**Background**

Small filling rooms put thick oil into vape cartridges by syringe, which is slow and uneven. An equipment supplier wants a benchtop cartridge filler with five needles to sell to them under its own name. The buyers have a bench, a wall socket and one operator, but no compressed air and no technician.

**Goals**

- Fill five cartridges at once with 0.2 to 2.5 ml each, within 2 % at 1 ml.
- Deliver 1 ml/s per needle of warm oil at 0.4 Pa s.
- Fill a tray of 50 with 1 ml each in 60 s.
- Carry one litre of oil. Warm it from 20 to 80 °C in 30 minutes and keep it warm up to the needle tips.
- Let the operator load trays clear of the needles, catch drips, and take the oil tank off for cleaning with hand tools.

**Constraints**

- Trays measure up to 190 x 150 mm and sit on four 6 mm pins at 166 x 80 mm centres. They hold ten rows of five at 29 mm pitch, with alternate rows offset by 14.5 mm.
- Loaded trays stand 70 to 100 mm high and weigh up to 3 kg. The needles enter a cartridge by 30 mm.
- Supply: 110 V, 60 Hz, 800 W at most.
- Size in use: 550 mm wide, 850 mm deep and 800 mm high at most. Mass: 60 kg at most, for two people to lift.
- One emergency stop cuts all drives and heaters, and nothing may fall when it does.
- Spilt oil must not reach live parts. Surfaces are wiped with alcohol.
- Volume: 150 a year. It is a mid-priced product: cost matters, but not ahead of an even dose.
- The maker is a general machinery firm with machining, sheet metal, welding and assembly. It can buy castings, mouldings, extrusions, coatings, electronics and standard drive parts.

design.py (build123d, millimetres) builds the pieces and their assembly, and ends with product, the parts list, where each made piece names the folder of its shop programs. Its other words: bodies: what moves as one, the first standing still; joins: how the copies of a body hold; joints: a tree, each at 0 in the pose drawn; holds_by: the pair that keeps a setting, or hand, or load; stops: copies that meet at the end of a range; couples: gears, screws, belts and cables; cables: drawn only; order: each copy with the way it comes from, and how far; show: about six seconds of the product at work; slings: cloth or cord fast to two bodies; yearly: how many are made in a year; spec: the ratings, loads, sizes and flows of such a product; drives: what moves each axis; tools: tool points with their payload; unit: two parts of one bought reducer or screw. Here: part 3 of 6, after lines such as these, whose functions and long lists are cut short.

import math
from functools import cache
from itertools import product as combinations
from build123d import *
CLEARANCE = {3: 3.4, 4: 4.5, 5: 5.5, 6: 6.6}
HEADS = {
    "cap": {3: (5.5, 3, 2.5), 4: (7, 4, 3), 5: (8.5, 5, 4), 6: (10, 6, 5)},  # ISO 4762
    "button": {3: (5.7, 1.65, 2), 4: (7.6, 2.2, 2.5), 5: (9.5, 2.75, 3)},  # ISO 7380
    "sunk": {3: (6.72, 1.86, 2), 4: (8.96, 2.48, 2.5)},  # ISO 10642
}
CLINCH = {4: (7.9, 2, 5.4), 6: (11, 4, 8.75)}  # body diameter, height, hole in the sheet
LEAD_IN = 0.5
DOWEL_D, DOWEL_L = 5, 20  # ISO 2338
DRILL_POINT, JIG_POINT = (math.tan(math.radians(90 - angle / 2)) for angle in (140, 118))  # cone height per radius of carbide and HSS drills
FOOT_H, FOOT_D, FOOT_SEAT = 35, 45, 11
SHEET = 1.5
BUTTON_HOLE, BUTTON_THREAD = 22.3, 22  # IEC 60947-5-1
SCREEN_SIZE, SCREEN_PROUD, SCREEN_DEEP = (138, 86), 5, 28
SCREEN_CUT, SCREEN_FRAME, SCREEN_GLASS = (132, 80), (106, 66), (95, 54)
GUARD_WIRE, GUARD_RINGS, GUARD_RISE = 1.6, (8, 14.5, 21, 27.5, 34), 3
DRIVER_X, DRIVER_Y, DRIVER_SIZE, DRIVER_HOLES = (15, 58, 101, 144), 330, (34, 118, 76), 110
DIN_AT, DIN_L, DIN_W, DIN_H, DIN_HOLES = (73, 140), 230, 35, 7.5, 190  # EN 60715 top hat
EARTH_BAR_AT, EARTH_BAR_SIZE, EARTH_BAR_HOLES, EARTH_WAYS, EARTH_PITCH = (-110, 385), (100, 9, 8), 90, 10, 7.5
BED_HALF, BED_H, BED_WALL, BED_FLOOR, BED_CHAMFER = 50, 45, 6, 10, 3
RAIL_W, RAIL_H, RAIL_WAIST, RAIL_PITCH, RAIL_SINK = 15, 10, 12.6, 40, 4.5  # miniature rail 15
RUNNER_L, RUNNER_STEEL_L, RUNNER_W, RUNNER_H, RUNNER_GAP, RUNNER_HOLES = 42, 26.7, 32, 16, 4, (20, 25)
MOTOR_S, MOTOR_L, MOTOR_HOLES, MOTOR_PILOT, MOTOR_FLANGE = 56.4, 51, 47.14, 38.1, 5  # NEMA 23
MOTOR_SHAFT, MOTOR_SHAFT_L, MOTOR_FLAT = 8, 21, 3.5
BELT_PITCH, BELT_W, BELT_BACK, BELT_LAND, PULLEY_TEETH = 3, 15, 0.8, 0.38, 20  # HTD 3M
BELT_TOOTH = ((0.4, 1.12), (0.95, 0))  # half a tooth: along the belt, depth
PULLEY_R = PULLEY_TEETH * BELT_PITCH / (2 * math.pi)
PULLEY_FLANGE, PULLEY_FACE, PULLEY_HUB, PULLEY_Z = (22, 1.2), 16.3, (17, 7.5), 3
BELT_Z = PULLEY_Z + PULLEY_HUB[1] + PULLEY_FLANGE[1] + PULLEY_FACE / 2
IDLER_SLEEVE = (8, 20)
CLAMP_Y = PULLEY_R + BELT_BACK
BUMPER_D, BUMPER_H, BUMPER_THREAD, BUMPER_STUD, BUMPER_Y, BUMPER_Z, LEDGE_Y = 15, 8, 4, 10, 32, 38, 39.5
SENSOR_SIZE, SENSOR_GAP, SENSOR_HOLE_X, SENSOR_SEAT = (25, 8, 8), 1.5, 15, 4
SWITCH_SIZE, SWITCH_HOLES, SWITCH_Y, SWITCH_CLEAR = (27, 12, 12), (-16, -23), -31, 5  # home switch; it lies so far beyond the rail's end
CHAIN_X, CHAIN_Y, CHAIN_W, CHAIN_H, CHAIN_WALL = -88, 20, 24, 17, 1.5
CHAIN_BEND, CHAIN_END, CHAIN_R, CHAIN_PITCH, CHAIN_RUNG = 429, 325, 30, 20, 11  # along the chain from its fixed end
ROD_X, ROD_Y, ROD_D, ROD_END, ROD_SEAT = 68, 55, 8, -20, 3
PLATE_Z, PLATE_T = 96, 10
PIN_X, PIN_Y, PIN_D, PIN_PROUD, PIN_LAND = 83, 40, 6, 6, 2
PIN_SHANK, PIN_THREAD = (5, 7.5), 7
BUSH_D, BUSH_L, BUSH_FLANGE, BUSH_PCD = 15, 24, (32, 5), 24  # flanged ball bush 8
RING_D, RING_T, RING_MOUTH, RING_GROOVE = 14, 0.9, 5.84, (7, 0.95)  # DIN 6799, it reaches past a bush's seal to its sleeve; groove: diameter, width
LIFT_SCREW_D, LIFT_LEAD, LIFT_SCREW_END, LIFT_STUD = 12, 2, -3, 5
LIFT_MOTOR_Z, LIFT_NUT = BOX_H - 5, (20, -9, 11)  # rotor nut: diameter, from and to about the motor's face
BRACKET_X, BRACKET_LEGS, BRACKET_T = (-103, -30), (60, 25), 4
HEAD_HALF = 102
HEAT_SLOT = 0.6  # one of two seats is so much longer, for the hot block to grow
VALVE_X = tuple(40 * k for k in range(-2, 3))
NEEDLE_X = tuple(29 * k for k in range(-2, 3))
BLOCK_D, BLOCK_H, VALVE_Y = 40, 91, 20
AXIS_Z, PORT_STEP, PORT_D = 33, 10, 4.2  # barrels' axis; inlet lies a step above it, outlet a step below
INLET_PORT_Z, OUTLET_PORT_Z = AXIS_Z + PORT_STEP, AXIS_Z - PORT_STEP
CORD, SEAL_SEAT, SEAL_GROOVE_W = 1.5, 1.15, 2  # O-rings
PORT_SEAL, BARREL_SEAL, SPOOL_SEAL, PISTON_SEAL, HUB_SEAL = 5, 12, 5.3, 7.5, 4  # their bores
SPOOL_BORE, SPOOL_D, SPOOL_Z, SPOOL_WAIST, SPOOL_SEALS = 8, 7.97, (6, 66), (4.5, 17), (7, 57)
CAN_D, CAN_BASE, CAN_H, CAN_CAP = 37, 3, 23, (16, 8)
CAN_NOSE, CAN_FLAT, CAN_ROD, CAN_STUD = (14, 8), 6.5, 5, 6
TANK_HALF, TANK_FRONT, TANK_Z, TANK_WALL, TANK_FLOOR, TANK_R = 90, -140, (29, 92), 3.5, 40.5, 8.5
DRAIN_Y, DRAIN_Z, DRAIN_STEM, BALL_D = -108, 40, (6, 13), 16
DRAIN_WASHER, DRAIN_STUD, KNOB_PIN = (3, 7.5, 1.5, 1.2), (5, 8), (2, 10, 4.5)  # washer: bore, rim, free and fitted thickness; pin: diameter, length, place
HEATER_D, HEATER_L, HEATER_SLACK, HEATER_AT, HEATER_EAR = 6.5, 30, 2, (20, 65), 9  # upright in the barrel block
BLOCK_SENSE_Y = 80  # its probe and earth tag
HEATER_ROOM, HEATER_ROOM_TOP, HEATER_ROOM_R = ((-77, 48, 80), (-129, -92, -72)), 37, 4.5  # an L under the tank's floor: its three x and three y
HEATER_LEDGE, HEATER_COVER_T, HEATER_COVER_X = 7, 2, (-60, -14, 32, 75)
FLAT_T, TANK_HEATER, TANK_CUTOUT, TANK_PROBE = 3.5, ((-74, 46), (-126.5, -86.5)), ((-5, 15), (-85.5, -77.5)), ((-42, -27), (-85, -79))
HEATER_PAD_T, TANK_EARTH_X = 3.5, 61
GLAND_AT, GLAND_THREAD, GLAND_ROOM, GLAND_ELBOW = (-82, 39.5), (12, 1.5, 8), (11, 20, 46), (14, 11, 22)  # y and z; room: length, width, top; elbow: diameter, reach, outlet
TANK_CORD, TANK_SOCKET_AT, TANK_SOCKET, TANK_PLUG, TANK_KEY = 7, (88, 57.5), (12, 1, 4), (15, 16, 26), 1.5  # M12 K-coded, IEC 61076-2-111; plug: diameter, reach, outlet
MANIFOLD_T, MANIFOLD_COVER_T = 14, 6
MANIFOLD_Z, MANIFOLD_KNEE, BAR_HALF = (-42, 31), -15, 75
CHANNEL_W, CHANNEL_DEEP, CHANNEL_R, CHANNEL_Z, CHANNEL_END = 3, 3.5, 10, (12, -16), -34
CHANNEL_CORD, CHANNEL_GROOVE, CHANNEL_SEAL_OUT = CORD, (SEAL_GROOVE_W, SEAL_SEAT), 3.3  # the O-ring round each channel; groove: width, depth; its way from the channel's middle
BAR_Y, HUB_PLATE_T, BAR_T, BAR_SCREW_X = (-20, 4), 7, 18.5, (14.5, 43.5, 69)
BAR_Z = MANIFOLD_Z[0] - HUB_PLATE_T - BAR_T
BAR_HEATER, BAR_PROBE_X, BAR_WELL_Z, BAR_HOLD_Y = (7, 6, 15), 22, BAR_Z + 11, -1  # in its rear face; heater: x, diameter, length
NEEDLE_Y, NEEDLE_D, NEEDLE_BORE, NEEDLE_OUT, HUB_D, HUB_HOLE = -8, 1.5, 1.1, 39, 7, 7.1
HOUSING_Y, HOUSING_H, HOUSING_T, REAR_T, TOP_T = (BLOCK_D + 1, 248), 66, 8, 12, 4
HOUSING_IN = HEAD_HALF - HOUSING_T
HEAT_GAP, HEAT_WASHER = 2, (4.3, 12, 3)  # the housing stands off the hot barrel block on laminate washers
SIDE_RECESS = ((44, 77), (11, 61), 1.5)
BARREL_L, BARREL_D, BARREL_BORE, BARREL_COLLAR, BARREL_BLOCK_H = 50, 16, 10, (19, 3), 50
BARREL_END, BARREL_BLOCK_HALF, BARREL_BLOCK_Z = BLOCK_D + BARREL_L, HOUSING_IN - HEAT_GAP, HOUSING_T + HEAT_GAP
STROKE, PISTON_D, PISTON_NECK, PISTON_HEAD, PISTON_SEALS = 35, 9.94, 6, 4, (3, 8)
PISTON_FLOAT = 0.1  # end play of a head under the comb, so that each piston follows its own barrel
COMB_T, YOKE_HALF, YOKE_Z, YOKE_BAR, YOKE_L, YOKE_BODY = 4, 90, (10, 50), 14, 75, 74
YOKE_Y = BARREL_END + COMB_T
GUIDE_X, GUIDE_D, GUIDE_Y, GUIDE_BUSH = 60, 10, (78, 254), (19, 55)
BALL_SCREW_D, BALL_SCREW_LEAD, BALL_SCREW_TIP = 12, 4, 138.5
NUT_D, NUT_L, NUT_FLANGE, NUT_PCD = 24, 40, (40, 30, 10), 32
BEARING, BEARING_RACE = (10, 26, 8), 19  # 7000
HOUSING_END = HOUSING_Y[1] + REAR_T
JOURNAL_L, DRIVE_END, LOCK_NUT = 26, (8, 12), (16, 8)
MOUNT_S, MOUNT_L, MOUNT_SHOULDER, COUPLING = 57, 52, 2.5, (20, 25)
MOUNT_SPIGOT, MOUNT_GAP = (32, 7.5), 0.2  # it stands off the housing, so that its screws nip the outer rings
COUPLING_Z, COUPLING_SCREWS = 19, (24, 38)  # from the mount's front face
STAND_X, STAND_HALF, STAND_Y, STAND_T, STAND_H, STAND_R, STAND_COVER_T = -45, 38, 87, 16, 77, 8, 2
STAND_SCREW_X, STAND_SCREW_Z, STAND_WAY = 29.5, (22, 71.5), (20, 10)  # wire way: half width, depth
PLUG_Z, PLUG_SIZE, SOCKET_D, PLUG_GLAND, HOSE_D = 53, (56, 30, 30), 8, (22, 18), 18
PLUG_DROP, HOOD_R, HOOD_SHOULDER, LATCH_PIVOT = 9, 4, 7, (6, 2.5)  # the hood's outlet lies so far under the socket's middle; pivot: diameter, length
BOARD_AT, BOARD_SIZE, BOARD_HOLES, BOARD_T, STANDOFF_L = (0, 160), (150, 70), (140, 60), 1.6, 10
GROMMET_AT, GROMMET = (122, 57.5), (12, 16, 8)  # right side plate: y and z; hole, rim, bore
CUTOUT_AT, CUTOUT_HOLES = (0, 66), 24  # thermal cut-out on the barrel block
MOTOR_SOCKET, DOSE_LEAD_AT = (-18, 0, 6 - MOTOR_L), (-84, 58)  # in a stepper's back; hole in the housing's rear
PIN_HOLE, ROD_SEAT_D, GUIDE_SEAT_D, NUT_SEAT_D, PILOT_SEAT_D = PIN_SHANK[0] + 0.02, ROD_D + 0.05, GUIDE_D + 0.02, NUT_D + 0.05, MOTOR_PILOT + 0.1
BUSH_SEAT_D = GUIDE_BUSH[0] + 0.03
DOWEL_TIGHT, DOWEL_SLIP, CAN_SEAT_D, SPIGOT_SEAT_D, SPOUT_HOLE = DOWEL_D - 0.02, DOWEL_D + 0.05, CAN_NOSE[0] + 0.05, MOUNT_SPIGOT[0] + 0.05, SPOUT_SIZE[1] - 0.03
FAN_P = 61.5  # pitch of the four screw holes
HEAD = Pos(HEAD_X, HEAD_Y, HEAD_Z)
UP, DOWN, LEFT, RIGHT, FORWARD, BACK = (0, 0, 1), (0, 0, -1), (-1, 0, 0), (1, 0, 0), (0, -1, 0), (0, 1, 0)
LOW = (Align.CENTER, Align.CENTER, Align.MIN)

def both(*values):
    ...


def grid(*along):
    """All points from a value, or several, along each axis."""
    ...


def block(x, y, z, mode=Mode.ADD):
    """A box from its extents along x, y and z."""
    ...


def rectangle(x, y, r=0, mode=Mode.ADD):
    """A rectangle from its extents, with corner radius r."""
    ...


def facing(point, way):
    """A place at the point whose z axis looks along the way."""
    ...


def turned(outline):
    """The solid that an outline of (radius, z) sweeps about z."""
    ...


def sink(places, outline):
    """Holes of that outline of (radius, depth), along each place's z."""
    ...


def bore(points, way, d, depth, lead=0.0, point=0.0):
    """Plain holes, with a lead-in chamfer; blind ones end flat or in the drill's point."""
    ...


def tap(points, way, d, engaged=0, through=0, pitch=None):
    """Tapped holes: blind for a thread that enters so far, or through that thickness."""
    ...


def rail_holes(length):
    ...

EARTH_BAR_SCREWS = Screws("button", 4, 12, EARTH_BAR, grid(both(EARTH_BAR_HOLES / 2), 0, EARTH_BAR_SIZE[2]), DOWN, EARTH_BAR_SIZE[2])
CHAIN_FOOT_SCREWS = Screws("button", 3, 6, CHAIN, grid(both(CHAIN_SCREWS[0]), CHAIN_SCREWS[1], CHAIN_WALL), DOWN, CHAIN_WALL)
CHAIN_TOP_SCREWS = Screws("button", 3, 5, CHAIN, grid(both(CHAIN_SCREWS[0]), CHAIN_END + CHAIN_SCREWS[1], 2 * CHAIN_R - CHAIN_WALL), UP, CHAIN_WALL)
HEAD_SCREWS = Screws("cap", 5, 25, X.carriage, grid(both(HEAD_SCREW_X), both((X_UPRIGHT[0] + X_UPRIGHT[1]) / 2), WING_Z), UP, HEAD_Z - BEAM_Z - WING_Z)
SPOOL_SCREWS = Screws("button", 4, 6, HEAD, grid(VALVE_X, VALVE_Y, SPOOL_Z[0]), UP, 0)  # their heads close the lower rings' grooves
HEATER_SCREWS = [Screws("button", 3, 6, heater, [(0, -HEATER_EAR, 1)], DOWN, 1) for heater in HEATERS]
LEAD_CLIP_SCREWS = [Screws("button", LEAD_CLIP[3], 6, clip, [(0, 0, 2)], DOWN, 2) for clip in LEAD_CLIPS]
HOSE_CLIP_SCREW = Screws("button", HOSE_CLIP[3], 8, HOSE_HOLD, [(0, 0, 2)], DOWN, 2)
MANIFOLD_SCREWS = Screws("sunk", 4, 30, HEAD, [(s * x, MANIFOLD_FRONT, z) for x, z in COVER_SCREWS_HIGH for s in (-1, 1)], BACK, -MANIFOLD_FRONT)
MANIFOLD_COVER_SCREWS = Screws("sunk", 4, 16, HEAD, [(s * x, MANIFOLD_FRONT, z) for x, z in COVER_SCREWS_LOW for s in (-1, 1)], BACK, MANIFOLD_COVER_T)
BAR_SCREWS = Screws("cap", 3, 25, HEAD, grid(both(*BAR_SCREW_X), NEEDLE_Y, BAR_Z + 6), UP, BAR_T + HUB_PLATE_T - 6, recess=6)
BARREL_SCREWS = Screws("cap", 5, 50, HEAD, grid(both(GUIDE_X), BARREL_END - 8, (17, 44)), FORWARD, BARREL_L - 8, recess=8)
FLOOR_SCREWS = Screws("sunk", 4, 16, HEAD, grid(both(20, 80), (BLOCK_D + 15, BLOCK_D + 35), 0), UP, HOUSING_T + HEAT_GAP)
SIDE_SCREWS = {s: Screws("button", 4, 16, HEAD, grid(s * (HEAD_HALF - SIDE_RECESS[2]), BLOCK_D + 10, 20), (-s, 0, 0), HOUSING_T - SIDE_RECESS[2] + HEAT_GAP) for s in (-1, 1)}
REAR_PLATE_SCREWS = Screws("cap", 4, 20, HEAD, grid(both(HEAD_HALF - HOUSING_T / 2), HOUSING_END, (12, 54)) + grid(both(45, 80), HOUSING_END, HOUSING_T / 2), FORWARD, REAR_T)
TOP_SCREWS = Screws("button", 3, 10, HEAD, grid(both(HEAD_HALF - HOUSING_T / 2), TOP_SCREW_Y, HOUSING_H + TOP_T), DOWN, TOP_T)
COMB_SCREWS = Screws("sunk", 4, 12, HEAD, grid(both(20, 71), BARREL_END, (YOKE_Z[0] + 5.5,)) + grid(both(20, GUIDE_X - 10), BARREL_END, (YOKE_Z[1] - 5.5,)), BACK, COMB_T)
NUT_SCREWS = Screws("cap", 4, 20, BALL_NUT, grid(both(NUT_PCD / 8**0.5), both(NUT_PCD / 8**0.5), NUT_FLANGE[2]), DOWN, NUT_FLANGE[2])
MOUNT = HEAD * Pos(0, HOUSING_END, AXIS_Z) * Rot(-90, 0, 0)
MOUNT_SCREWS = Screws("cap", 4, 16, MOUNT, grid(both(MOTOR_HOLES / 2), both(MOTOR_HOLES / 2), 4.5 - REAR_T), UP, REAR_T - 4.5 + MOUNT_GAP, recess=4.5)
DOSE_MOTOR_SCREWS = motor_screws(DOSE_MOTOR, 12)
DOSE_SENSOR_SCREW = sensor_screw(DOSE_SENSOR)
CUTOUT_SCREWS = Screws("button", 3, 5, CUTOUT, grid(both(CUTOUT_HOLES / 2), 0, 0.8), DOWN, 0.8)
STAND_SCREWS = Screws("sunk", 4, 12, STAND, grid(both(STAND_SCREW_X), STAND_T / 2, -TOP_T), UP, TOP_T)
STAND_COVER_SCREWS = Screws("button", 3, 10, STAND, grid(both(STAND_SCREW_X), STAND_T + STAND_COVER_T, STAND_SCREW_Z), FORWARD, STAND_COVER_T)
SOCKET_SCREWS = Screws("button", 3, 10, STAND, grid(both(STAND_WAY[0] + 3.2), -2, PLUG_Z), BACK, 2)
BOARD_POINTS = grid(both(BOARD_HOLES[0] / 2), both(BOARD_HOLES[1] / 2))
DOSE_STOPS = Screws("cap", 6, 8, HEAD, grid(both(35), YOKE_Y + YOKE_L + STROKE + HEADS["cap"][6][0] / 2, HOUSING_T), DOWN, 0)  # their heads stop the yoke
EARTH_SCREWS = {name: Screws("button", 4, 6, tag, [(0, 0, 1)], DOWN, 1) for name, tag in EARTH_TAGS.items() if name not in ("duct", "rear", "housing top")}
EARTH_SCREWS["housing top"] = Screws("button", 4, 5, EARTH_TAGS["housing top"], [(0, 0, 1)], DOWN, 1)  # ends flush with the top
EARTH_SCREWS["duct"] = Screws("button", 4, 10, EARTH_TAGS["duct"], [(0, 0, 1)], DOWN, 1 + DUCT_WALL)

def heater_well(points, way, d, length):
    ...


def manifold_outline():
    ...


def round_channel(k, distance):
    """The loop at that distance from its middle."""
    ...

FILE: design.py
def make_manifold():
    front, (width, depth) = Plane.XZ.offset(MANIFOLD_T), CHANNEL_GROOVE
    with BuildPart() as plate:
        with BuildSketch(Plane.XZ):
            manifold_outline()
        extrude(amount=MANIFOLD_T)
        for k in range(len(VALVE_X)):
            extrude(front * Face(round_channel(k, CHANNEL_W / 2)), amount=CHANNEL_DEEP, dir=BACK, mode=Mode.SUBTRACT)
            groove = Face(round_channel(k, CHANNEL_SEAL_OUT + width / 2), [round_channel(k, CHANNEL_SEAL_OUT - width / 2)])
            extrude(front * groove, amount=depth, dir=BACK, mode=Mode.SUBTRACT)
        bore(grid(VALVE_X, -MANIFOLD_T, OUTLET_PORT_Z), BACK, 2.8, MANIFOLD_T)
        bore(grid(NEEDLE_X, -MANIFOLD_T, CHANNEL_END), BACK, 2.8, MANIFOLD_T + NEEDLE_Y + 1.5, point=DRILL_POINT)
        bore(grid(NEEDLE_X, NEEDLE_Y, MANIFOLD_Z[0]), UP, 2.5, CHANNEL_END - MANIFOLD_Z[0])
        MANIFOLD_SCREWS.clear()
        MANIFOLD_COVER_SCREWS.tap(through=MANIFOLD_T)
        BAR_SCREWS.tap()
        LEAD_CLIP_SCREWS[0].tap(HEAD)
    return plate.part


def make_manifold_cover():
    with BuildPart() as cover:
        with BuildSketch(Plane.XZ.offset(MANIFOLD_T)):
            manifold_outline()
        extrude(amount=MANIFOLD_COVER_T)
        MANIFOLD_SCREWS.clear()
        MANIFOLD_COVER_SCREWS.clear()
    return cover.part


def make_hub_plate():
    with BuildPart() as plate:
        block(both(BAR_HALF), BAR_Y, (BAR_Z + BAR_T, MANIFOLD_Z[0]))
        bore(grid(NEEDLE_X, NEEDLE_Y, BAR_Z + BAR_T), UP, HUB_HOLE, HUB_PLATE_T, 0.3)
        BAR_SCREWS.clear()
    return plate.part


def make_needle_bar():
    x, d, length = BAR_HEATER
    with BuildPart() as bar:
        block(both(BAR_HALF), BAR_Y, (BAR_Z, BAR_Z + BAR_T))
        bore(grid(NEEDLE_X, NEEDLE_Y, BAR_Z + BAR_T), DOWN, NEEDLE_D + 0.3, BAR_T, LEAD_IN)
        heater_well([(x, BAR_Y[1], BAR_WELL_Z)], FORWARD, d, length)
        tap([(x, BAR_HOLD_Y, BAR_Z)], UP, 3, through=BAR_WELL_Z - BAR_Z)  # holds the heater
        tap([(BAR_PROBE_X, BAR_Y[1], BAR_WELL_Z)], FORWARD, 4, 8)  # temperature probe
        BAR_SCREWS.clear()
    return bar.part


def grooved(r, root, places, width):
    """Outline points of square grooves in a round of radius r."""
    return [p for z in places for p in ((r, z - width / 2), (root, z - width / 2), (root, z + width / 2), (r, z + width / 2))]


def make_spool():
    """The lower ring's groove is open to the end, so that neither ring has to pass a port on its way in."""
    r, root, (bottom, top) = SPOOL_D / 2, SPOOL_SEAL / 2, SPOOL_Z
    seal = grooved(r, root, SPOOL_SEALS[1:], SEAL_GROOVE_W)
    waist = grooved(r, SPOOL_WAIST[0] / 2, [AXIS_Z - PORT_STEP / 2], SPOOL_WAIST[1])
    with BuildPart() as spool:
        with BuildSketch(Plane.XZ):
            Polygon((0, bottom), (root, bottom), (root, bottom + SEAL_GROOVE_W), (r, bottom + SEAL_GROOVE_W), *waist, *seal, (r, top - LEAD_IN), (r - LEAD_IN, top), (0, top), align=None)
        revolve(axis=Axis.Z)
        tap([(0, 0, top)], DOWN, 3, CAN_STUD)
        tap([(0, 0, bottom)], UP, SPOOL_SCREWS.d, SPOOL_SCREWS.length)
    return spool.part


def make_barrel():
    r, bore_r, (collar, collar_l) = BARREL_D / 2 - 0.02, BARREL_BORE / 2, BARREL_COLLAR
    with BuildPart() as barrel:
        with BuildSketch(Plane.XZ):
            Polygon((bore_r, 0), (collar / 2, 0), (collar / 2, collar_l), (r, collar_l), (r, BARREL_L - 0.7), (r - LEAD_IN, BARREL_L - 0.2), (bore_r + LEAD_IN, BARREL_L - 0.2), (bore_r, BARREL_L - 0.7), align=None)
        revolve(axis=Axis.Z)
    return barrel.part


def make_piston():
    r, tip, end = PISTON_D / 2, LEAD_IN, BARREL_L + COMB_T + PISTON_HEAD
    with BuildPart() as piston:
        with BuildSketch(Plane.XZ):
            Polygon((0, tip), (r - LEAD_IN, tip), (r, tip + LEAD_IN), *grooved(r, PISTON_SEAL / 2, [tip + z for z in PISTON_SEALS], SEAL_GROOVE_W),
                    *grooved(r, PISTON_NECK / 2, [BARREL_L + COMB_T / 2 - 0.1], COMB_T + 0.2), (r, end - LEAD_IN), (r - LEAD_IN, end), (0, end), align=None)
        revolve(axis=Axis.Z)
    return piston.part


def make_barrel_block():
    with BuildPart() as body:
        block(both(BARREL_BLOCK_HALF), (BLOCK_D, BARREL_END), (BARREL_BLOCK_Z, BARREL_BLOCK_H))
        barrels = grid(VALVE_X, BLOCK_D, AXIS_Z)
        bore(barrels, BACK, BARREL_COLLAR[0] + 0.5, BARREL_COLLAR[1])
        bore(grid(VALVE_X, BLOCK_D + BARREL_COLLAR[1], AXIS_Z), BACK, BARREL_D, BARREL_L, LEAD_IN)
        bore([(-GUIDE_X, BARREL_END, AXIS_Z)], FORWARD, GUIDE_SEAT_D, BARREL_END - GUIDE_Y[0], LEAD_IN)
        with BuildSketch(Plane.XZ.offset(-BARREL_END)):
            with Locations((GUIDE_X, AXIS_Z)):
                SlotCenterToCenter(HEAT_SLOT, GUIDE_SEAT_D)
        extrude(amount=BARREL_END - GUIDE_Y[0], mode=Mode.SUBTRACT)
        heater_well(grid(both(HEATER_AT[0]), HEATER_AT[1], BARREL_BLOCK_H), DOWN, HEATER_D, HEATER_L)
        tap([(HEATER_AT[0], BLOCK_SENSE_Y, BARREL_BLOCK_H)], DOWN, 4, 8)  # temperature probe
        BARREL_SCREWS.clear()
        for screws in (FLOOR_SCREWS, *SIDE_SCREWS.values(), CUTOUT_SCREWS, *HEATER_SCREWS, EARTH_SCREWS["block"]):
            screws.tap(HEAD)
    return body.part


def make_comb():  # traps the pistons' heads on the yoke
    with BuildPart() as comb:
        with BuildSketch(Plane.XZ.offset(-BARREL_END)):
            rectangle(both(YOKE_HALF), YOKE_Z, 2)
            with Locations(*grid(VALVE_X, YOKE_Z[0])):
                SlotCenterToCenter(2 * (AXIS_Z - YOKE_Z[0]), PISTON_NECK + 0.6, rotation=90, mode=Mode.SUBTRACT)
            with Locations(*grid(both(GUIDE_X), YOKE_Z[0])):
                SlotCenterToCenter(2 * (AXIS_Z - YOKE_Z[0]), GUIDE_D + 1, rotation=90, mode=Mode.SUBTRACT)
        extrude(amount=-COMB_T)
        COMB_SCREWS.clear()
    return comb.part


def make_yoke():
    rear = YOKE_Y + YOKE_L
    with BuildPart() as yoke:
        with BuildSketch(Plane.XY.offset(YOKE_Z[0])) as plan:
            rectangle(both(YOKE_HALF), (YOKE_Y, YOKE_Y + YOKE_BAR))
            rectangle(both(YOKE_BODY), (YOKE_Y, rear))
            fillet([v for v in plan.vertices() if abs(v.Y - YOKE_Y - YOKE_BAR) < 0.01 and abs(v.X) < YOKE_HALF - 1], 6.5)
            for s in (-1, 1):
                rectangle((s * 19, s * 46), (YOKE_Y + YOKE_BAR + 2, rear - 10), 6.5, Mode.SUBTRACT)
        extrude(amount=YOKE_Z[1] - YOKE_Z[0])
        bore(grid(VALVE_X, YOKE_Y, AXIS_Z), BACK, PISTON_D + 0.66, PISTON_HEAD + PISTON_FLOAT)
        guides = grid(both(GUIDE_X), rear, AXIS_Z)
        bore(guides, FORWARD, GUIDE_D + 1, YOKE_L)
        bore(guides, FORWARD, BUSH_SEAT_D, GUIDE_BUSH[1], LEAD_IN)
        bore([(0, rear, AXIS_Z)], FORWARD, NUT_SEAT_D, NUT_L - NUT_FLANGE[2] + 1, LEAD_IN)
        bore([(0, rear, AXIS_Z)], FORWARD, BALL_SCREW_D + 2, rear + STROKE - BALL_SCREW_TIP + 0.5, point=DRILL_POINT)
        COMB_SCREWS.tap()
        NUT_SCREWS.tap(HEAD)
    return yoke.part


def make_guide_rod():
    with BuildPart() as rod:
        Cylinder(GUIDE_D / 2, GUIDE_Y[1] - GUIDE_Y[0] - 0.2, align=LOW)
        chamfer(rod.edges().filter_by(GeomType.CIRCLE), LEAD_IN)
    return rod.part


def washer_seats(screws):
    """Recesses for the laminate washers that these screws pass through."""
    sink(screws.seen_from(None, screws.grip - HEAT_WASHER[2]), [(HEAT_WASHER[1] / 2 + 0.25, z) for z in (0, HEAT_WASHER[2])])


def make_housing_floor():
    with BuildPart() as plate:
        block(both(HOUSING_IN), HOUSING_Y, (0, HOUSING_T))
        FLOOR_SCREWS.clear()
        washer_seats(FLOOR_SCREWS)
        REAR_PLATE_SCREWS.tap()
        HEAD_SCREWS.tap(HEAD, through=HOUSING_T)
        DOSE_SENSOR_SCREW.tap(HEAD, through=HOUSING_T)
        EARTH_SCREWS["housing"].tap(HEAD, through=HOUSING_T)
        DOSE_STOPS.tap(through=HOUSING_T)
    return plate.part


def housing_side(side):
    y, z, depth = SIDE_RECESS
    with BuildPart() as plate:
        block((side * HOUSING_IN, side * HEAD_HALF), HOUSING_Y, (0, HOUSING_H))
        with BuildSketch(Plane.YZ.offset(side * HEAD_HALF)):
            rectangle(y, z, 4.5)
        extrude(amount=-side * depth, mode=Mode.SUBTRACT)
        SIDE_SCREWS[side].clear()
        washer_seats(SIDE_SCREWS[side])
        REAR_PLATE_SCREWS.tap()
        TOP_SCREWS.tap()
        if side > 0:
            bore([(HEAD_HALF, *GROMMET_AT)], LEFT, GROMMET[0], HOUSING_T)  # the needle bar's leads
            tap([(HEAD_HALF, *TANK_SOCKET_AT)], LEFT, TANK_SOCKET[0], through=HOUSING_T)
            HOSE_CLIP_SCREW.tap(HEAD, through=HOUSING_T)
    return plate.part


def make_housing_left():
    return housing_side(-1)


def make_housing_right():
    return housing_side(1)


def make_housing_rear():
    with BuildPart() as plate:
        block(both(HEAD_HALF), (HOUSING_Y[1], HOUSING_END), (0, HOUSING_H))
        bore([(0, HOUSING_END, AXIS_Z)], FORWARD, SPIGOT_SEAT_D, BEARING[2], LEAD_IN)
        bore([(0, HOUSING_END, AXIS_Z)], FORWARD, BEARING[1] - 4, REAR_T)
        bore(grid(both(GUIDE_X), HOUSING_Y[1], AXIS_Z), BACK, GUIDE_SEAT_D, GUIDE_Y[1] - HOUSING_Y[1], LEAD_IN)
        bore([(DOSE_LEAD_AT[0], HOUSING_END, DOSE_LEAD_AT[1])], FORWARD, 8, REAR_T, LEAD_IN)  # the motor's lead
        REAR_PLATE_SCREWS.clear()
        MOUNT_SCREWS.clear(HEAD)
    return plate.part


def make_housing_top():
    with BuildPart() as plate:
        with BuildSketch(Plane.XY.offset(HOUSING_H)):
            rectangle(both(HEAD_HALF), HOUSING_Y)
            with Locations(*grid(VALVE_X, BLOCK_D)):  # the valves' leads
                SlotOverall(24, 7, rotation=90, mode=Mode.SUBTRACT)
            rectangle(tuple(STAND_X + x for x in both(STAND_WAY[0])), (STAND_Y + STAND_T - STAND_WAY[1], STAND_Y + STAND_T), 3.5, Mode.SUBTRACT)
        extrude(amount=TOP_T)
        TOP_SCREWS.clear()
        STAND_SCREWS.clear(HEAD)
        EARTH_SCREWS["housing top"].tap(HEAD, through=TOP_T)
        tap([(BOARD_AT[0] + x, BOARD_AT[1] + y, HOUSING_H) for x, y in BOARD_POINTS], UP, 3, through=TOP_T)
    return plate.part


def make_motor_mount():
    """Both bearings lie in one bore, which is true to the spigot and to the motor's seat."""
    spigot, spigot_l = MOUNT_SPIGOT
    with BuildPart() as mount:
        with BuildSketch(Plane.XY.offset(MOUNT_GAP)):
            RectangleRounded(MOUNT_S, MOUNT_S, 3)
        extrude(amount=MOUNT_L - MOUNT_GAP)
        with Locations((0, 0, -spigot_l)):
            Cylinder(spigot / 2, spigot_l + MOUNT_GAP, align=LOW)
        bore([(0, 0, -spigot_l)], UP, BEARING[1], spigot_l + BEARING[2], LEAD_IN)
        bore([(0, 0, 0)], UP, BEARING[1] - 4, MOUNT_L)
        bore([(0, 0, MOUNT_L)], DOWN, PILOT_SEAT_D, 2.5, LEAD_IN)
        bore([(0, 0, MOUNT_L)], DOWN, 32, MOUNT_L - BEARING[2] - MOUNT_SHOULDER)  # room for a socket on the lock nut
        bore(grid(0, -MOUNT_S / 2, COUPLING_SCREWS), BACK, 7, MOUNT_S / 2)  # for the coupling's set screws
        MOUNT_SCREWS.tap()
        DOSE_MOTOR_SCREWS.tap(MOUNT)
    return mount.part


def stand_outline():
    with BuildSketch(Plane.XZ) as outline:
        rectangle(both(STAND_HALF), (0, STAND_H))
        fillet(outline.vertices().group_by(Axis.Y)[-1], STAND_R)
    return outline.sketch


def make_plug_stand():
    half, depth = STAND_WAY
    with BuildPart() as stand:
        extrude(stand_outline(), amount=STAND_T, dir=BACK)
        with BuildSketch(Plane.XZ):
            rectangle(both(half - 1), (PLUG_Z - 10, PLUG_Z + 10), 4.5)
        extrude(amount=-STAND_T, mode=Mode.SUBTRACT)
        with BuildSketch(Plane.XZ.offset(-STAND_T)):
            rectangle(both(half - 1), (-10, PLUG_Z + 10), 4.5)
        extrude(amount=depth, mode=Mode.SUBTRACT)
        STAND_SCREWS.tap()
        STAND_COVER_SCREWS.tap(through=STAND_T)
        SOCKET_SCREWS.tap()
    return stand.part


def make_stand_cover():
    with BuildPart() as cover:
        extrude(Pos(0, STAND_T, 0) * stand_outline(), amount=STAND_COVER_T, dir=BACK)
        STAND_COVER_SCREWS.clear()
    return cover.part


def make_valve_board():
    with BuildPart() as board:
        with BuildSketch():
            Rectangle(*BOARD_SIZE)
            with Locations(*BOARD_POINTS):
                Circle(1.6, mode=Mode.SUBTRACT)
        extrude(amount=BOARD_T)
    return board.part


# ==== Bought parts
@cache
def make_screw(head, d, length):
    wide, high, key = HEADS[head][d]
    r, tip = d / 2, 0.12 * d
    shank = [(r, tip - length), (r - tip, -length), (0, -length)]
    top = 0 if head == "sunk" else high
    with BuildPart() as screw:
        with BuildSketch(Plane.XZ):
            with BuildLine():
                if head == "sunk":
                    Polyline((0, 0), (wide / 2, 0), (r, -high), *shank, close=True)
                elif head == "cap":
                    Polyline((0, high), (0.45 * wide, high), (wide / 2, 0.9 * high), (wide / 2, 0), (r, 0), *shank, close=True)
                else:
                    Polyline((wide / 2, 0.15 * high), (wide / 2, 0), (r, 0), *shank, (0, high), (0.22 * wide, high))
                    RadiusArc((0.22 * wide, high), (wide / 2, 0.15 * high), 0.6 * wide)
            make_face()
        revolve(axis=Axis.Z)
        with BuildSketch(Plane.XY.offset(top)):
            RegularPolygon(key / 2, 6, major_radius=False)
        extrude(amount=-0.55 * high, mode=Mode.SUBTRACT)
    return screw.part


@cache
def make_set_screw(d, length):
    with BuildPart() as screw:
        add(turned([(0, 0), (d / 2, 0), (d / 2, 0.12 * d - length), (0.38 * d, -length), (0, -length)]))
        with BuildSketch():
            RegularPolygon(d / 4, 6, major_radius=False)
        extrude(amount=-0.4 * length, mode=Mode.SUBTRACT)
    return screw.part


@cache
def make_ring(inner, outer, length):
    """Washers, sleeves, bushes and bearing rings."""
    with BuildPart() as ring:
        Cylinder(outer / 2, length, align=LOW)
        Cylinder(inner / 2, length, align=LOW, mode=Mode.SUBTRACT)
    return ring.part


@cache
def make_nut(d, flats, height):
    with BuildPart() as nut:
        with BuildSketch():
            RegularPolygon(flats / 2, 6, major_radius=False)
            Circle(d / 2, mode=Mode.SUBTRACT)
        extrude(amount=height)
    return nut.part


@cache
def make_clinch_nut(d):
    body, height, shank = CLINCH[d]
    with BuildPart() as nut:
        add(turned([(d / 2, -0.9), (shank / 2, -0.9), (shank / 2, 0), (body / 2, 0), (body / 2, height), (d / 2, height)]))
    return nut.part


@cache
def make_o_ring(inner, cord=CORD):
    with BuildPart() as ring:
        Torus((inner + cord) / 2, cord / 2)
    return ring.part


def make_channel_seal(k):
    """An O-ring as it lies in the groove round the k-th channel."""
    way = round_channel(k, CHANNEL_SEAL_OUT)
    with BuildPart() as ring:
        with BuildSketch(Plane(way @ 0, z_dir=way % 0)):
            Circle(CHANNEL_CORD / 2)
        sweep(path=way)
    return ring.part


@cache
def make_dowel():
    with BuildPart() as pin:
        Cylinder(DOWEL_D / 2, DOWEL_L, align=LOW)
        chamfer(pin.edges().filter_by(GeomType.CIRCLE), 0.6)
    return pin.part


def make_tray_pin():
    """Its shoulder lies on the plate, and a screw from below holds it by the shank."""
    r, shank, end = PIN_D / 2, PIN_SHANK[0] / 2, -PIN_SHANK[1]
    with BuildPart() as pin:
        with BuildSketch(Plane.XZ):
            with BuildLine():
                Polyline((r / 3, PIN_PROUD), (0, PIN_PROUD), (0, end), (shank - 0.3, end), (shank, end + 0.3), (shank, 0), (r, 0), (r, PIN_LAND))
                TangentArc((r, PIN_LAND), (r / 3, PIN_PROUD), tangent=(0, 1))
            make_face()
        revolve(axis=Axis.Z)
        bore([(0, 0, end)], UP, 3, PIN_THREAD)
    return pin.part


def make_foot():
    r, hole = FOOT_D / 2, CLEARANCE[6] / 2
    with BuildPart() as foot:
        add(turned([(hole, 0), (r, 0), (r - 1.5, 2 - FOOT_H), (r - 3.5, -FOOT_H), (8, -FOOT_H), (8, -FOOT_SEAT), (hole, -FOOT_SEAT)]))
    return foot.part


def make_bumper():
    with BuildPart() as bumper:
        add(turned([(0, -BUMPER_STUD), (BUMPER_THREAD / 2, -BUMPER_STUD), (BUMPER_THREAD / 2, 0), (BUMPER_D / 2, 0), (BUMPER_D / 2, BUMPER_H), (0, BUMPER_H)]))
    return bumper.part


def make_sensor():
    """Its sensing end lies at x = 0: the flat type senses upward there, the other along x."""
    length, width, height = SENSOR_SIZE
    with BuildPart() as sensor:
        block((-length, 0), both(width / 2), (0, height))
        with Locations((-SENSOR_HOLE_X, 0, height)):
            CounterBoreHole(1.6, 3, height - SENSOR_SEAT)
    return sensor.part


def make_home_switch():
    """It senses upward, over the square at its end at x = 0."""
    length, width, height = SWITCH_SIZE
    with BuildPart() as switch:
        block((-length, 0), both(width / 2), (0, height))
        with Locations(*grid(SWITCH_HOLES, 0, height)):
            CounterBoreHole(1.6, 3, height / 2)
    return switch.part


def motor_case(bore_d, bore_depth):
    with BuildPart() as case:
        with BuildSketch() as face:
            Rectangle(MOTOR_S, MOTOR_S)
            chamfer(face.vertices(), 2)
        extrude(amount=-MOTOR_L)
        with BuildSketch(Plane.XY.offset(-MOTOR_FLANGE)):  # room for the screws
            with GridLocations(MOTOR_S + 2, MOTOR_S + 2, 2, 2):
                RectangleRounded(21, 21, 4.8)
        extrude(amount=-MOTOR_L, mode=Mode.SUBTRACT)
        Cylinder(MOTOR_PILOT / 2, 1.6, align=LOW)
        bore(grid(both(MOTOR_HOLES / 2), both(MOTOR_HOLES / 2), 0), DOWN, 5.1, MOTOR_FLANGE)
        bore([(0, 0, 1.6)], DOWN, bore_d, bore_depth)
        block((MOTOR_SOCKET[0] - 3, MOTOR_SOCKET[0] + 3), both(7), (-MOTOR_L, MOTOR_SOCKET[2]), Mode.SUBTRACT)  # keyed socket for its lead
    return case.part


def make_motor_case():
    return motor_case(MOTOR_SHAFT + 0.1, 21.8)


def make_motor_shaft():
    with BuildPart() as shaft:
        add(turned([(0, -20), (MOTOR_SHAFT / 2, -20), (MOTOR_SHAFT / 2, MOTOR_SHAFT_L - LEAD_IN), (MOTOR_SHAFT / 2 - LEAD_IN, MOTOR_SHAFT_L), (0, MOTOR_SHAFT_L)]))
        block(both(MOTOR_SHAFT), (MOTOR_FLAT, MOTOR_SHAFT), (PULLEY_Z, MOTOR_SHAFT_L), Mode.SUBTRACT)
    return shaft.part


def make_lift_motor_case():
    with BuildPart() as case:
        add(motor_case(LIFT_NUT[0] + 0.1, MOTOR_L - 1.4))
        bore([(0, 0, -MOTOR_L)], UP, LIFT_SCREW_D + 2, MOTOR_L)
    return case.part


def make_lift_rotor():
    d, low, high = LIFT_NUT
    r, free = LIFT_SCREW_D / 2, LIFT_SCREW_D / 2 + 0.5
    with BuildPart() as rotor:
        add(turned([(r, high), (d / 2, high), (d / 2, 3.1 - MOTOR_L), (free, 3.1 - MOTOR_L), (free, low), (r, low)]))
    return rotor.part


def make_lift_screw():
    r = LIFT_SCREW_D / 2
    with BuildPart() as screw:
        add(turned([(0, LIFT_SCREW_END), (r - 1, LIFT_SCREW_END), (r, LIFT_SCREW_END + 1), (r, PLATE_Z), (2.5, PLATE_Z), (2.5, PLATE_Z + LIFT_STUD), (0, PLATE_Z + LIFT_STUD)]))
    return screw.part


def make_snap_ring():
    with BuildPart() as ring:
        add(make_ring(RING_GROOVE[0], RING_D, RING_T))
        block((0, RING_D), both(RING_MOUTH / 2), (0, RING_T), Mode.SUBTRACT)
    return ring.part


def make_flanged_bush():
    flange, thick = BUSH_FLANGE
    r = ROD_D / 2 + 0.02
    with BuildPart() as bush:
        add(turned([(r, 0), (flange / 2, 0), (flange / 2, -thick), (BUSH_D / 2, -thick), (BUSH_D / 2, -BUSH_L), (r, -BUSH_L)]))
        holes = grid(both(BUSH_PCD / 8**0.5), both(BUSH_PCD / 8**0.5), 0)
        bore(holes, DOWN, 3.5, thick)
        bore(holes, DOWN, 6, 3.1)
    return bush.part


def rail_section(play):
    w, waist, h = RAIL_W / 2 + play, RAIL_WAIST / 2 + play, RAIL_H
    with BuildSketch(Plane.YZ) as section:
        Polygon((0, 0), (w, 0), (w, 0.45 * h), (waist, 0.58 * h), (waist, 0.68 * h), (w, 0.8 * h), (w, h + play), (0, h + play), align=None)
        mirror(about=Plane.YZ)
    return section.sketch


def make_rail(length):
    with BuildPart() as rail:
        extrude(rail_section(0), amount=length / 2, both=True)
        with Locations(*[(x, 0, RAIL_H) for x in rail_holes(length)]):
            CounterBoreHole(1.75, 3, RAIL_SINK)
    return rail.part


def make_runner():
    with BuildPart() as runner:
        block(both(RUNNER_STEEL_L / 2), both(RUNNER_W / 2), (RUNNER_GAP, RUNNER_H))
        block(both(RUNNER_L / 2), both(RUNNER_W / 2 - 0.5), (RUNNER_GAP, RUNNER_H - 0.6))  # end caps and wipers
        extrude(rail_section(0.05), amount=RUNNER_L / 2, both=True, mode=Mode.SUBTRACT)
        bore(grid(both(RUNNER_HOLES[0] / 2), both(RUNNER_HOLES[1] / 2), RUNNER_H), DOWN, 3, 4)
    return runner.part


def toothed_wheel():
    """Flanges and teeth of a 20-tooth pulley, about the belt's middle."""
    flange, thick = PULLEY_FLANGE
    with BuildPart() as wheel:
        with BuildSketch():
            Circle(PULLEY_R - BELT_LAND)
            with PolarLocations(PULLEY_R - BELT_LAND, PULLEY_TEETH):
                SlotOverall(2.56, 2, mode=Mode.SUBTRACT)
        extrude(amount=PULLEY_FACE / 2, both=True)
        with Locations(*grid(0, 0, both((PULLEY_FACE + thick) / 2))):
            Cylinder(flange / 2, thick)
    return wheel.part


def make_pulley():
    hub, hub_l = PULLEY_HUB
    with BuildPart() as pulley:
        add(Pos(0, 0, BELT_Z) * toothed_wheel())
        with Locations((0, 0, PULLEY_Z)):
            Cylinder(hub / 2, hub_l, align=LOW)
        bore([(0, 0, 0)], UP, MOTOR_SHAFT, 2 * BELT_Z)
        bore([(0, 0, PULLEY_Z + hub_l / 2)], BACK, 4, hub)
    return pulley.part


def make_idler_wheel():
    with BuildPart() as wheel:
        add(Pos(0, 0, BELT_Z - BED_FLOOR) * toothed_wheel())
        bore([(0, 0, 0)], UP, IDLER_SLEEVE[0] + 0.1, 2 * BELT_Z)
    return wheel.part


def belt_point(centres, s, h):
    """The point s along the loop, clockwise from the top of the motor's pulley, and h outside the pitch line."""
    r, half = PULLEY_R + h, centres + math.pi * PULLEY_R
    back, s = divmod(s, half)
    turn = max(s - centres, 0) / PULLEY_R
    x, y = min(s, centres) + r * math.sin(turn), r * math.cos(turn)
    return (centres - x, -y) if back else (x, y)


def make_belt(centres):
    teeth = round(2 * centres / BELT_PITCH) + PULLEY_TEETH
    tooth = [(-u, depth) for u, depth in BELT_TOOTH[::-1]] + list(BELT_TOOTH)
    inside = [belt_point(centres, ((k * BELT_PITCH + u) % (teeth * BELT_PITCH)), -BELT_LAND - depth) for k in range(teeth) for u, depth in tooth]
    with BuildPart() as belt:
        with BuildSketch():
            with Locations((centres / 2, 0)):
                SlotCenterToCenter(centres, 2 * CLAMP_Y)
            Polygon(*inside[::-1], align=None, mode=Mode.SUBTRACT)
        extrude(amount=BELT_W / 2, both=True)
    return belt.part


def make_chain():
    """Side links and rungs, from the fixed end on the deck round the bend to the table."""
    inner = CHAIN_R - CHAIN_H
    with BuildSketch(Plane.YZ) as side:
        with Locations((CHAIN_BEND, CHAIN_R)):
            Circle(CHAIN_R)
            Circle(inner, mode=Mode.SUBTRACT)
            Rectangle(CHAIN_R, 2 * CHAIN_R, align=(Align.MIN, Align.CENTER), mode=Mode.INTERSECT)
        Polygon((0, 0), (CHAIN_BEND, 0), (CHAIN_BEND, CHAIN_H), (CHAIN_PITCH / 2, CHAIN_H), (0, CHAIN_H / 3), align=None)
        rectangle((CHAIN_END, CHAIN_BEND), (2 * CHAIN_R - CHAIN_H, 2 * CHAIN_R))
    with BuildSketch(Plane.YZ) as rungs:
        rectangle((0, CHAIN_PITCH), (0, CHAIN_WALL))
        rectangle((CHAIN_END, CHAIN_END + CHAIN_PITCH), (2 * CHAIN_R - CHAIN_WALL, 2 * CHAIN_R))
        for y in range(CHAIN_BEND - CHAIN_PITCH, CHAIN_PITCH + 5, -CHAIN_PITCH):
            levels = [CHAIN_H - CHAIN_WALL] + [0] * (y > 3 * CHAIN_PITCH) + [2 * CHAIN_R - CHAIN_H, 2 * CHAIN_R - CHAIN_WALL] * (y > CHAIN_END + CHAIN_PITCH)
            for z in levels:
                rectangle((y, y + CHAIN_RUNG), (z, z + CHAIN_WALL))
        with Locations((CHAIN_BEND, CHAIN_R)):
            for radius, length in ((CHAIN_R - CHAIN_WALL - 0.3, CHAIN_RUNG), (inner + CHAIN_WALL / 2 + 0.1, CHAIN_RUNG / 2)):
                with PolarLocations(radius, 4, -67.5, 180):
                    Rectangle(CHAIN_WALL, length)
    with BuildPart() as chain:
        for x in (-CHAIN_W / 2, CHAIN_W / 2 - CHAIN_WALL):
            extrude(Pos(x, 0, 0) * side.sketch, amount=CHAIN_WALL, dir=RIGHT)
        extrude(Pos(CHAIN_WALL - CHAIN_W / 2, 0, 0) * rungs.sketch, amount=CHAIN_W - 2 * CHAIN_WALL, dir=RIGHT)
        CHAIN_FOOT_SCREWS.clear()
        CHAIN_TOP_SCREWS.clear()
    return chain.part


def make_ball_screw():
    """z from the mount's front face, as for all that turns with it."""
    tip, shoulder = BALL_SCREW_TIP - HOUSING_END, -BEARING[2]
    r, journal, end = BALL_SCREW_D / 2, BEARING[0] / 2, DRIVE_END[0] / 2
    with BuildPart() as screw:
        add(turned([(0, tip), (r - 0.6, tip), (r, tip + 0.6), (r, shoulder), (journal, shoulder), (journal, shoulder + JOURNAL_L), (end, shoulder + JOURNAL_L),
                    (end, shoulder + JOURNAL_L + DRIVE_END[1]), (0, shoulder + JOURNAL_L + DRIVE_END[1])]))
        block(both(r), (-r, -MOTOR_FLAT), (COUPLING_Z, shoulder + JOURNAL_L + DRIVE_END[1]), Mode.SUBTRACT)
    return screw.part


def make_ball_nut():
    flange, flats, thick = NUT_FLANGE
    with BuildPart() as nut:
        with BuildSketch():
            Circle(flange / 2)
            Rectangle(flange, flats, mode=Mode.INTERSECT)
        extrude(amount=thick)
        with Locations((0, 0, thick - NUT_L)):
            Cylinder(NUT_D / 2, NUT_L, align=LOW)
        bore([(0, 0, thick)], DOWN, BALL_SCREW_D, NUT_L)
        NUT_SCREWS.clear()
    return nut.part


def make_coupling():
    d, length = COUPLING
    with BuildPart() as coupling:
        add(Pos(0, 0, COUPLING_Z) * make_ring(MOTOR_SHAFT, d, length))
        bore(grid(0, 0, COUPLING_SCREWS), FORWARD, 4, d)
    return coupling.part

def make_actuator_can():
    """Stands on the valve block; its nose centres it, and has a flat for a set screw."""
    nose, nose_l = CAN_NOSE
    r, top, room = CAN_D / 2, CAN_BASE + CAN_H, CAN_ROD / 2 + 1.5
    seam = [(r, top - CAN_H / 2 - 0.2), (r - 0.3, top - CAN_H / 2), (r, top - CAN_H / 2 + 0.2)]
    with BuildPart() as can:
        add(turned([(CAN_ROD / 2 + 0.05, -nose_l), (nose / 2, -nose_l), (nose / 2, 0), (r - 1.5, 0), (r - 1.5, CAN_BASE), (r, CAN_BASE), *seam, (r, top - 1), (r - 1, top), (0, top),
                    (0, CAN_BASE + PORT_STEP + 4), (room, CAN_BASE + PORT_STEP + 4), (room, CAN_BASE), (CAN_ROD / 2 + 0.05, CAN_BASE)]))
        block(both(r), (CAN_FLAT, r), (1.5 - nose_l, -1.5), Mode.SUBTRACT)
    return can.part


def make_actuator_cap():
    d, high = CAN_CAP
    top = CAN_BASE + CAN_H
    with BuildPart() as cap:
        add(turned([(0, top), (CAN_D / 2 - 2, top), (d / 2, top + 2), (d / 2, top + high - 0.5), (d / 2 - 0.5, top + high), (0, top + high)]))
    return cap.part


def make_actuator_rod():
    end, r = SPOOL_Z[1] - BLOCK_H, CAN_ROD / 2
    with BuildPart() as rod:
        add(turned([(0, end - CAN_STUD), (1.5, end - CAN_STUD), (1.5, end), (r, end), (r, CAN_BASE), (r + 1.4, CAN_BASE), (r + 1.4, CAN_BASE + 4), (0, CAN_BASE + 4)]))
    return rod.part


def make_needle():
    top, tip = HUB_PLATE_T - 1.2, -BAR_T - NEEDLE_OUT
    with BuildPart() as needle:
        add(turned([(NEEDLE_BORE / 2, tip), (NEEDLE_D / 2, tip), (NEEDLE_D / 2, 0), (HUB_D / 2, 0), (HUB_D / 2, top), (1.25, top), (NEEDLE_BORE / 2, 2)]))
    return needle.part


def make_heater(d, length):
    """Its leads leave at z = 0, where it lies flush with its well."""
    with BuildPart() as heater:
        add(turned([(0, -length), (d / 2, -length), (d / 2, 0), (0.3 * d, 0), (0.3 * d, 2), (0, 2)]))
    return heater.part


def make_block_heater():
    with BuildPart() as heater:
        with BuildSketch():
            SlotCenterPoint((0, -HEATER_EAR / 2), (0, 0), HEATER_D + 2)
        extrude(amount=1)
        add(make_heater(HEATER_D, HEATER_L))
        HEATER_SCREWS[0].clear()
    return heater.part


def make_flat_part(x, y):
    """What lies against the underside of the tank's floor."""
    with BuildPart() as part:
        with BuildSketch(Plane.XY.offset(HEATER_ROOM_TOP)):
            rectangle(x, y, 1)
        extrude(amount=-FLAT_T)
    return part.part


def make_heater_pad():
    (left, knee, _), (front, _, rear) = HEATER_ROOM
    with BuildPart() as pad:
        with BuildSketch(Plane.XY.offset(TANK_Z[0] + HEATER_COVER_T)):
            rectangle((left, knee), (front, rear), HEATER_ROOM_R)
        extrude(amount=HEATER_PAD_T)
    return pad.part


def elbow(d, reach, outlet, start):
    """An angled body from z = start, whose outlet with its clamping nut looks along y."""
    with BuildPart() as body:
        add(turned([(0, start), (d / 2, start), (d / 2, reach + d / 2 - 1), (d / 2 - 1, reach + d / 2), (0, reach + d / 2)]))
        add(facing((0, 0, reach), BACK) * turned([(0, 0), (d / 2 - 1, 0), (d / 2 - 1, outlet - 10), (d / 2, outlet - 10), (d / 2, outlet - 2), (d / 2 - 2, outlet), (0, outlet)]))
    return body.part


def make_cord_gland():
    (d, _, length), (_, reach, outlet) = GLAND_THREAD, GLAND_ELBOW
    with BuildPart() as gland:
        add(elbow(*GLAND_ELBOW, 0))
        add(turned([(0, -length), (d / 2, -length), (d / 2, 0), (0, 0)]))
        bore([(0, 0, -length)], UP, TANK_CORD + 1, length + reach + TANK_CORD / 2)
        bore([(0, outlet, reach)], FORWARD, TANK_CORD, outlet)
    return gland.part


def make_tank_socket():
    d, _, proud = TANK_SOCKET
    with BuildPart() as socket:
        with BuildSketch():
            RegularPolygon(7, 6, major_radius=False, rotation=30)
        extrude(amount=proud)
        add(turned([(0, -HOUSING_T), (d / 2, -HOUSING_T), (d / 2, proud), (0, proud)]))
        bore([(0, 0, proud)], DOWN, d - 4, proud + 2)
        block(both(TANK_KEY / 2), (d / 2 - 2 - TANK_KEY, d / 2 - 1), (-2, proud))
    return socket.part


def make_tank_plug():
    d, _, proud = TANK_SOCKET
    with BuildPart() as plug:
        add(elbow(*TANK_PLUG, proud))
        add(turned([(0, -2), (d / 2 - 2.05, -2), (d / 2 - 2.05, proud), (0, proud)]))
        block(both(TANK_KEY / 2 + 0.05), (d / 2 - 2.05 - TANK_KEY, d / 2), (-2, proud), Mode.SUBTRACT)
    return plug.part


def make_clip(d, width, reach, screw):
    """A P-clip: its screw stands at the origin, and the cable runs along y."""
    with BuildPart() as clip:
        with BuildSketch(Plane.XZ):
            rectangle((-screw - 1, reach), (0, 2))
            with Locations((reach, d / 2 + 1)):
                Circle(d / 2 + 1)
                Circle(d / 2, mode=Mode.SUBTRACT)
        extrude(amount=width / 2, both=True)
        bore([(0, 0, 0)], UP, CLEARANCE[screw], 2)
    return clip.part


def make_probe():
    with BuildPart() as probe:
        add(turned([(0, -8), (2, -8), (2, 0), (0, 0)]))
        with BuildSketch():
            RegularPolygon(3, 6, major_radius=False)
        extrude(amount=3)
    return probe.part


def make_cutout():
    with BuildPart() as cutout:
        with BuildSketch():
            SlotOverall(CUTOUT_HOLES + 8, 8)
        extrude(amount=0.8)
        Cylinder(8, 10, align=LOW)
        for y in both(11):  # tabs
            block(both(3.15), (y - 5, y + 5), (8, 8.8))
        CUTOUT_SCREWS.clear()
    return cutout.part


def make_ball_knob():
    with BuildPart() as knob:
        with Locations((0, 0, BALL_D / 2 - 1)):
            Sphere(BALL_D / 2)
        split(bisect_by=Plane.XY)
        bore([(0, 0, 0)], UP, DRAIN_STUD[0], DRAIN_STUD[1] + 1)
        bore([(0, -BALL_D / 2, KNOB_PIN[2])], BACK, KNOB_PIN[0], BALL_D)
    return knob.part


def make_socket():
    """The fixed half of the head's plug, in the stand's frame."""
    width, height, _ = PLUG_SIZE
    with BuildPart() as socket:
        with BuildSketch(Plane.XZ):
            rectangle(both(width / 2), (PLUG_Z - height / 2, PLUG_Z + height / 2), 3)
        extrude(amount=SOCKET_D)
        SOCKET_SCREWS.clear()
        bore(grid(both(STAND_WAY[0] + 3.2), -SOCKET_D, PLUG_Z), BACK, 6.2, SOCKET_D - 2)
    return socket.part


def make_plug_hood():
    width, height, depth = PLUG_SIZE
    (gland, gland_l), outlet = PLUG_GLAND, PLUG_Z - PLUG_DROP
    with BuildPart() as hood:
        with BuildSketch(Plane.XZ.offset(SOCKET_D)) as outline:
            rectangle(both(width / 2), (outlet - height / 2, PLUG_Z + height / 2))
            chamfer(outline.vertices().group_by(Axis.Y)[-1].sort_by(Axis.X)[-1], HOOD_SHOULDER)
            fillet(outline.vertices(), HOOD_R)
        extrude(amount=depth)
        fillet(hood.faces().sort_by(Axis.Y)[0].edges(), HOOD_R - 0.5)
        add(facing((width / 2, -SOCKET_D - depth / 2, outlet), RIGHT) * turned([(0, -1), (gland / 2 + 2, -1), (gland / 2 + 1, 9), (gland / 2 - 0.5, 10), (gland / 2 - 0.5, gland_l), (0, gland_l)]))
        for s in (-1, 1):  # latches
            block(both(10), (-SOCKET_D - 10, -1), (PLUG_Z + s * height / 2, PLUG_Z + s * (height / 2 + 2)))
        with Locations(facing((-width / 2, -SOCKET_D - LATCH_PIVOT[0], PLUG_Z + PLUG_DROP - 1), LEFT)):
            Cylinder(LATCH_PIVOT[0] / 2, LATCH_PIVOT[1], align=LOW)
    return hood.part


def make_grommet():
    hole, rim, inner = GROMMET
    with BuildPart() as grommet:
        add(turned([(inner / 2, BRACKET_T + 0.5), (rim / 2, BRACKET_T + 0.5), (rim / 2, 0), (hole / 2, 0), (hole / 2, -HOUSING_T), (hole / 2 + 1, -HOUSING_T), (hole / 2, -HOUSING_T - 1.5), (inner / 2, -HOUSING_T - 1.5)]))
    return grommet.part


def make_standoff():
    with BuildPart() as standoff:
        with BuildSketch():
            RegularPolygon(2.75, 6, major_radius=False)
        extrude(amount=STANDOFF_L)
        Cylinder(1.5, STANDOFF_L + TOP_T, align=LOW)
        bore([(0, 0, 0)], UP, 3, 6)
    return standoff.part


def make_fan_guard():
    """Wire rings on four spokes that end in eyes; z = 0 lies on the wall."""
    wire, reach = GUARD_WIRE / 2, FAN_P / 2**0.5
    with BuildPart() as guard:
        for radius in GUARD_RINGS:
            with Locations((0, 0, GUARD_RISE + wire)):
                Torus(radius, wire)
        with PolarLocations(0, 4, 45):
            with Locations((GUARD_RINGS[0] - 1, 0, GUARD_RISE - 0.2)):
                Box(reach - GUARD_RINGS[0] - 3, GUARD_WIRE, GUARD_WIRE, align=(Align.MIN, Align.CENTER, Align.CENTER))
            with Locations((reach - 4.6, 0, 0)):
                Box(GUARD_WIRE, GUARD_WIRE, GUARD_RISE, align=LOW)
            with Locations((reach, 0, 0)):
                add(make_ring(CLEARANCE[4], CLEARANCE[4] + 2 * GUARD_WIRE + 1, GUARD_WIRE))
    return guard.part


def make_screen_case():
    width, height = SCREEN_FRAME
    with BuildPart() as case:
        with BuildSketch():
            RectangleRounded(*SCREEN_SIZE, 5)
        extrude(amount=SCREEN_PROUD)
        chamfer(case.edges().group_by(Axis.Z)[-1], 2)
        with BuildSketch():
            RectangleRounded(SCREEN_CUT[0] - 0.6, SCREEN_CUT[1] - 0.6, 1)
        extrude(amount=-SCREEN_DEEP)
        extrude(Pos(0, 0, SCREEN_PROUD) * screen_frame_outline(), amount=1, dir=DOWN, mode=Mode.SUBTRACT)
        bore(grid(width / 2 + 6.5, (-12, 0, 12), SCREEN_PROUD), DOWN, 2, 0.5)  # status lamps
        for x, y in grid(both(45), both(SCREEN_CUT[1] / 2 - 2)):  # sockets for the clamps
            block((x - 4, x + 4), (y - 2, y + 2), (-SHEET - 12, -SHEET - 8), Mode.SUBTRACT)
        block((-30, 0), both(6), (-SCREEN_DEEP, 6 - SCREEN_DEEP), Mode.SUBTRACT)  # socket for supply and data
    return case.part


def screen_frame_outline():
    width, height = SCREEN_FRAME
    with BuildSketch() as outline:
        RectangleRounded(width, height, 1.5)
        Polygon((-20, height / 2), (-14, height / 2 - 4), (14, height / 2 - 4), (20, height / 2), align=None, mode=Mode.SUBTRACT)
    return outline.sketch


def make_screen_frame():
    with BuildPart() as frame:
        extrude(Pos(0, 0, SCREEN_PROUD) * screen_frame_outline(), amount=1, dir=DOWN)
        with Locations((0, -1, SCREEN_PROUD)):
            Box(*SCREEN_GLASS, 2, mode=Mode.SUBTRACT)
    return frame.part


def make_screen_glass():
    with BuildPart() as glass:
        with Locations((0, -1, SCREEN_PROUD - 1)):
            Box(*SCREEN_GLASS, 0.6, align=LOW)
    return glass.part


def make_screen_clamp():
    """Hooks into the case's side and bears on the panel's back."""
    edge = SCREEN_CUT[1] / 2
    with BuildPart() as clamp:
        block(both(4), (edge - 4, edge + 6), (-SHEET - 12, -SHEET - 8))
        with Locations((0, edge + 3.5, -SHEET - 14)):
            Cylinder(2, 14, align=LOW)
    return clamp.part


def terminal_row(x, y, z, count, pitch, way):
    """Wire entries of a row of screw terminals that runs along x."""
    bore([(x + (k - (count - 1) / 2) * pitch, y, z) for k in range(count)], way, 3, 6)


def make_driver():
    width, length, height = DRIVER_SIZE
    with BuildPart() as driver:
        block(both(width / 2), both(length / 2), (0, 3))
        block(both(width / 2), both(length / 2 - 9), (0, height - 10))
        for x in (-width / 2 + 3, -width / 2 + 7):  # heat sink
            block((x - 1, x + 1), both(length / 2 - 9), (10, height), Mode.SUBTRACT)
        for y in both(24):  # plug-in terminals: signals, and supply and motor
            block((0, 10), (y - 17, y + 17), (0, height))
        bore(grid(0, both(DRIVER_HOLES / 2), 0), UP, CLEARANCE[4], 3)
    return driver.part


def make_din_rail(length, screws):
    with BuildPart() as rail:
        with BuildSketch(Plane.YZ):
            Polygon((0, 0), (13.5, 0), (13.5, DIN_H - 1), (DIN_W / 2, DIN_H - 1), (DIN_W / 2, DIN_H), (12.5, DIN_H), (12.5, 1), (0, 1), align=None)
            mirror(about=Plane.YZ)
        extrude(amount=length / 2, both=True)
        screws.clear()
    return rail.part


def make_rail_unit(size, terminals):
    """A case that clips on the mounting rail, with a row of terminals on each shoulder."""
    width, length, height = size
    with BuildPart() as unit:
        block(both(width / 2), both(length / 2), (DIN_H, DIN_H + 0.7 * height))
        block(both(width / 2), both(length / 4), (DIN_H, DIN_H + height))
        for s in (-1, 1):
            block(both(width / 2), (s * DIN_W / 2, s * (DIN_W / 2 + 1.2)), (DIN_H - 2.5, DIN_H))
            block(both(width / 2), (s * (DIN_W / 2 - 0.6), s * DIN_W / 2), (DIN_H - 2.5, DIN_H - 1))
            terminal_row(0, s * length / 2, DIN_H + 0.55 * height, terminals, (width - 4) / terminals, (0, -s, 0))
    return unit.part


def make_earth_bar():
    length, width, height = EARTH_BAR_SIZE
    with BuildPart() as bar:
        Box(length, width, height, align=LOW)
        with Locations((0, 0, height)):
            with GridLocations(EARTH_PITCH, 1, EARTH_WAYS, 1):
                Cylinder(2.7, 3, align=LOW)  # clamping screws
        terminal_row(0, width / 2, height / 2, EARTH_WAYS, EARTH_PITCH, FORWARD)
        EARTH_BAR_SCREWS.clear()
    return bar.part


def make_earth_tag():
    with BuildPart() as tag:
        with BuildSketch():
            Circle(4.5)
            rectangle(both(2), (0, 16))
            Circle(2.15, mode=Mode.SUBTRACT)
        extrude(amount=1)
    return tag.part


def switch_body(bezel, face, room):
    """A 22 mm switch: its bezel seats on the panel at z = 0, and its button slides in a room of that depth."""
    r, high, barrel = bezel[0] / 2, bezel[1], BUTTON_THREAD / 2
    edge = min(2, 0.4 * high)
    with BuildPart() as body:
        add(turned([(0, -18), (barrel, -18), (barrel, 0), (r, 0), (r, high - edge), (r - edge, high), (face / 2 + 0.05, high), (face / 2 + 0.05, high - room), (0, high - room)]))
    return body.part
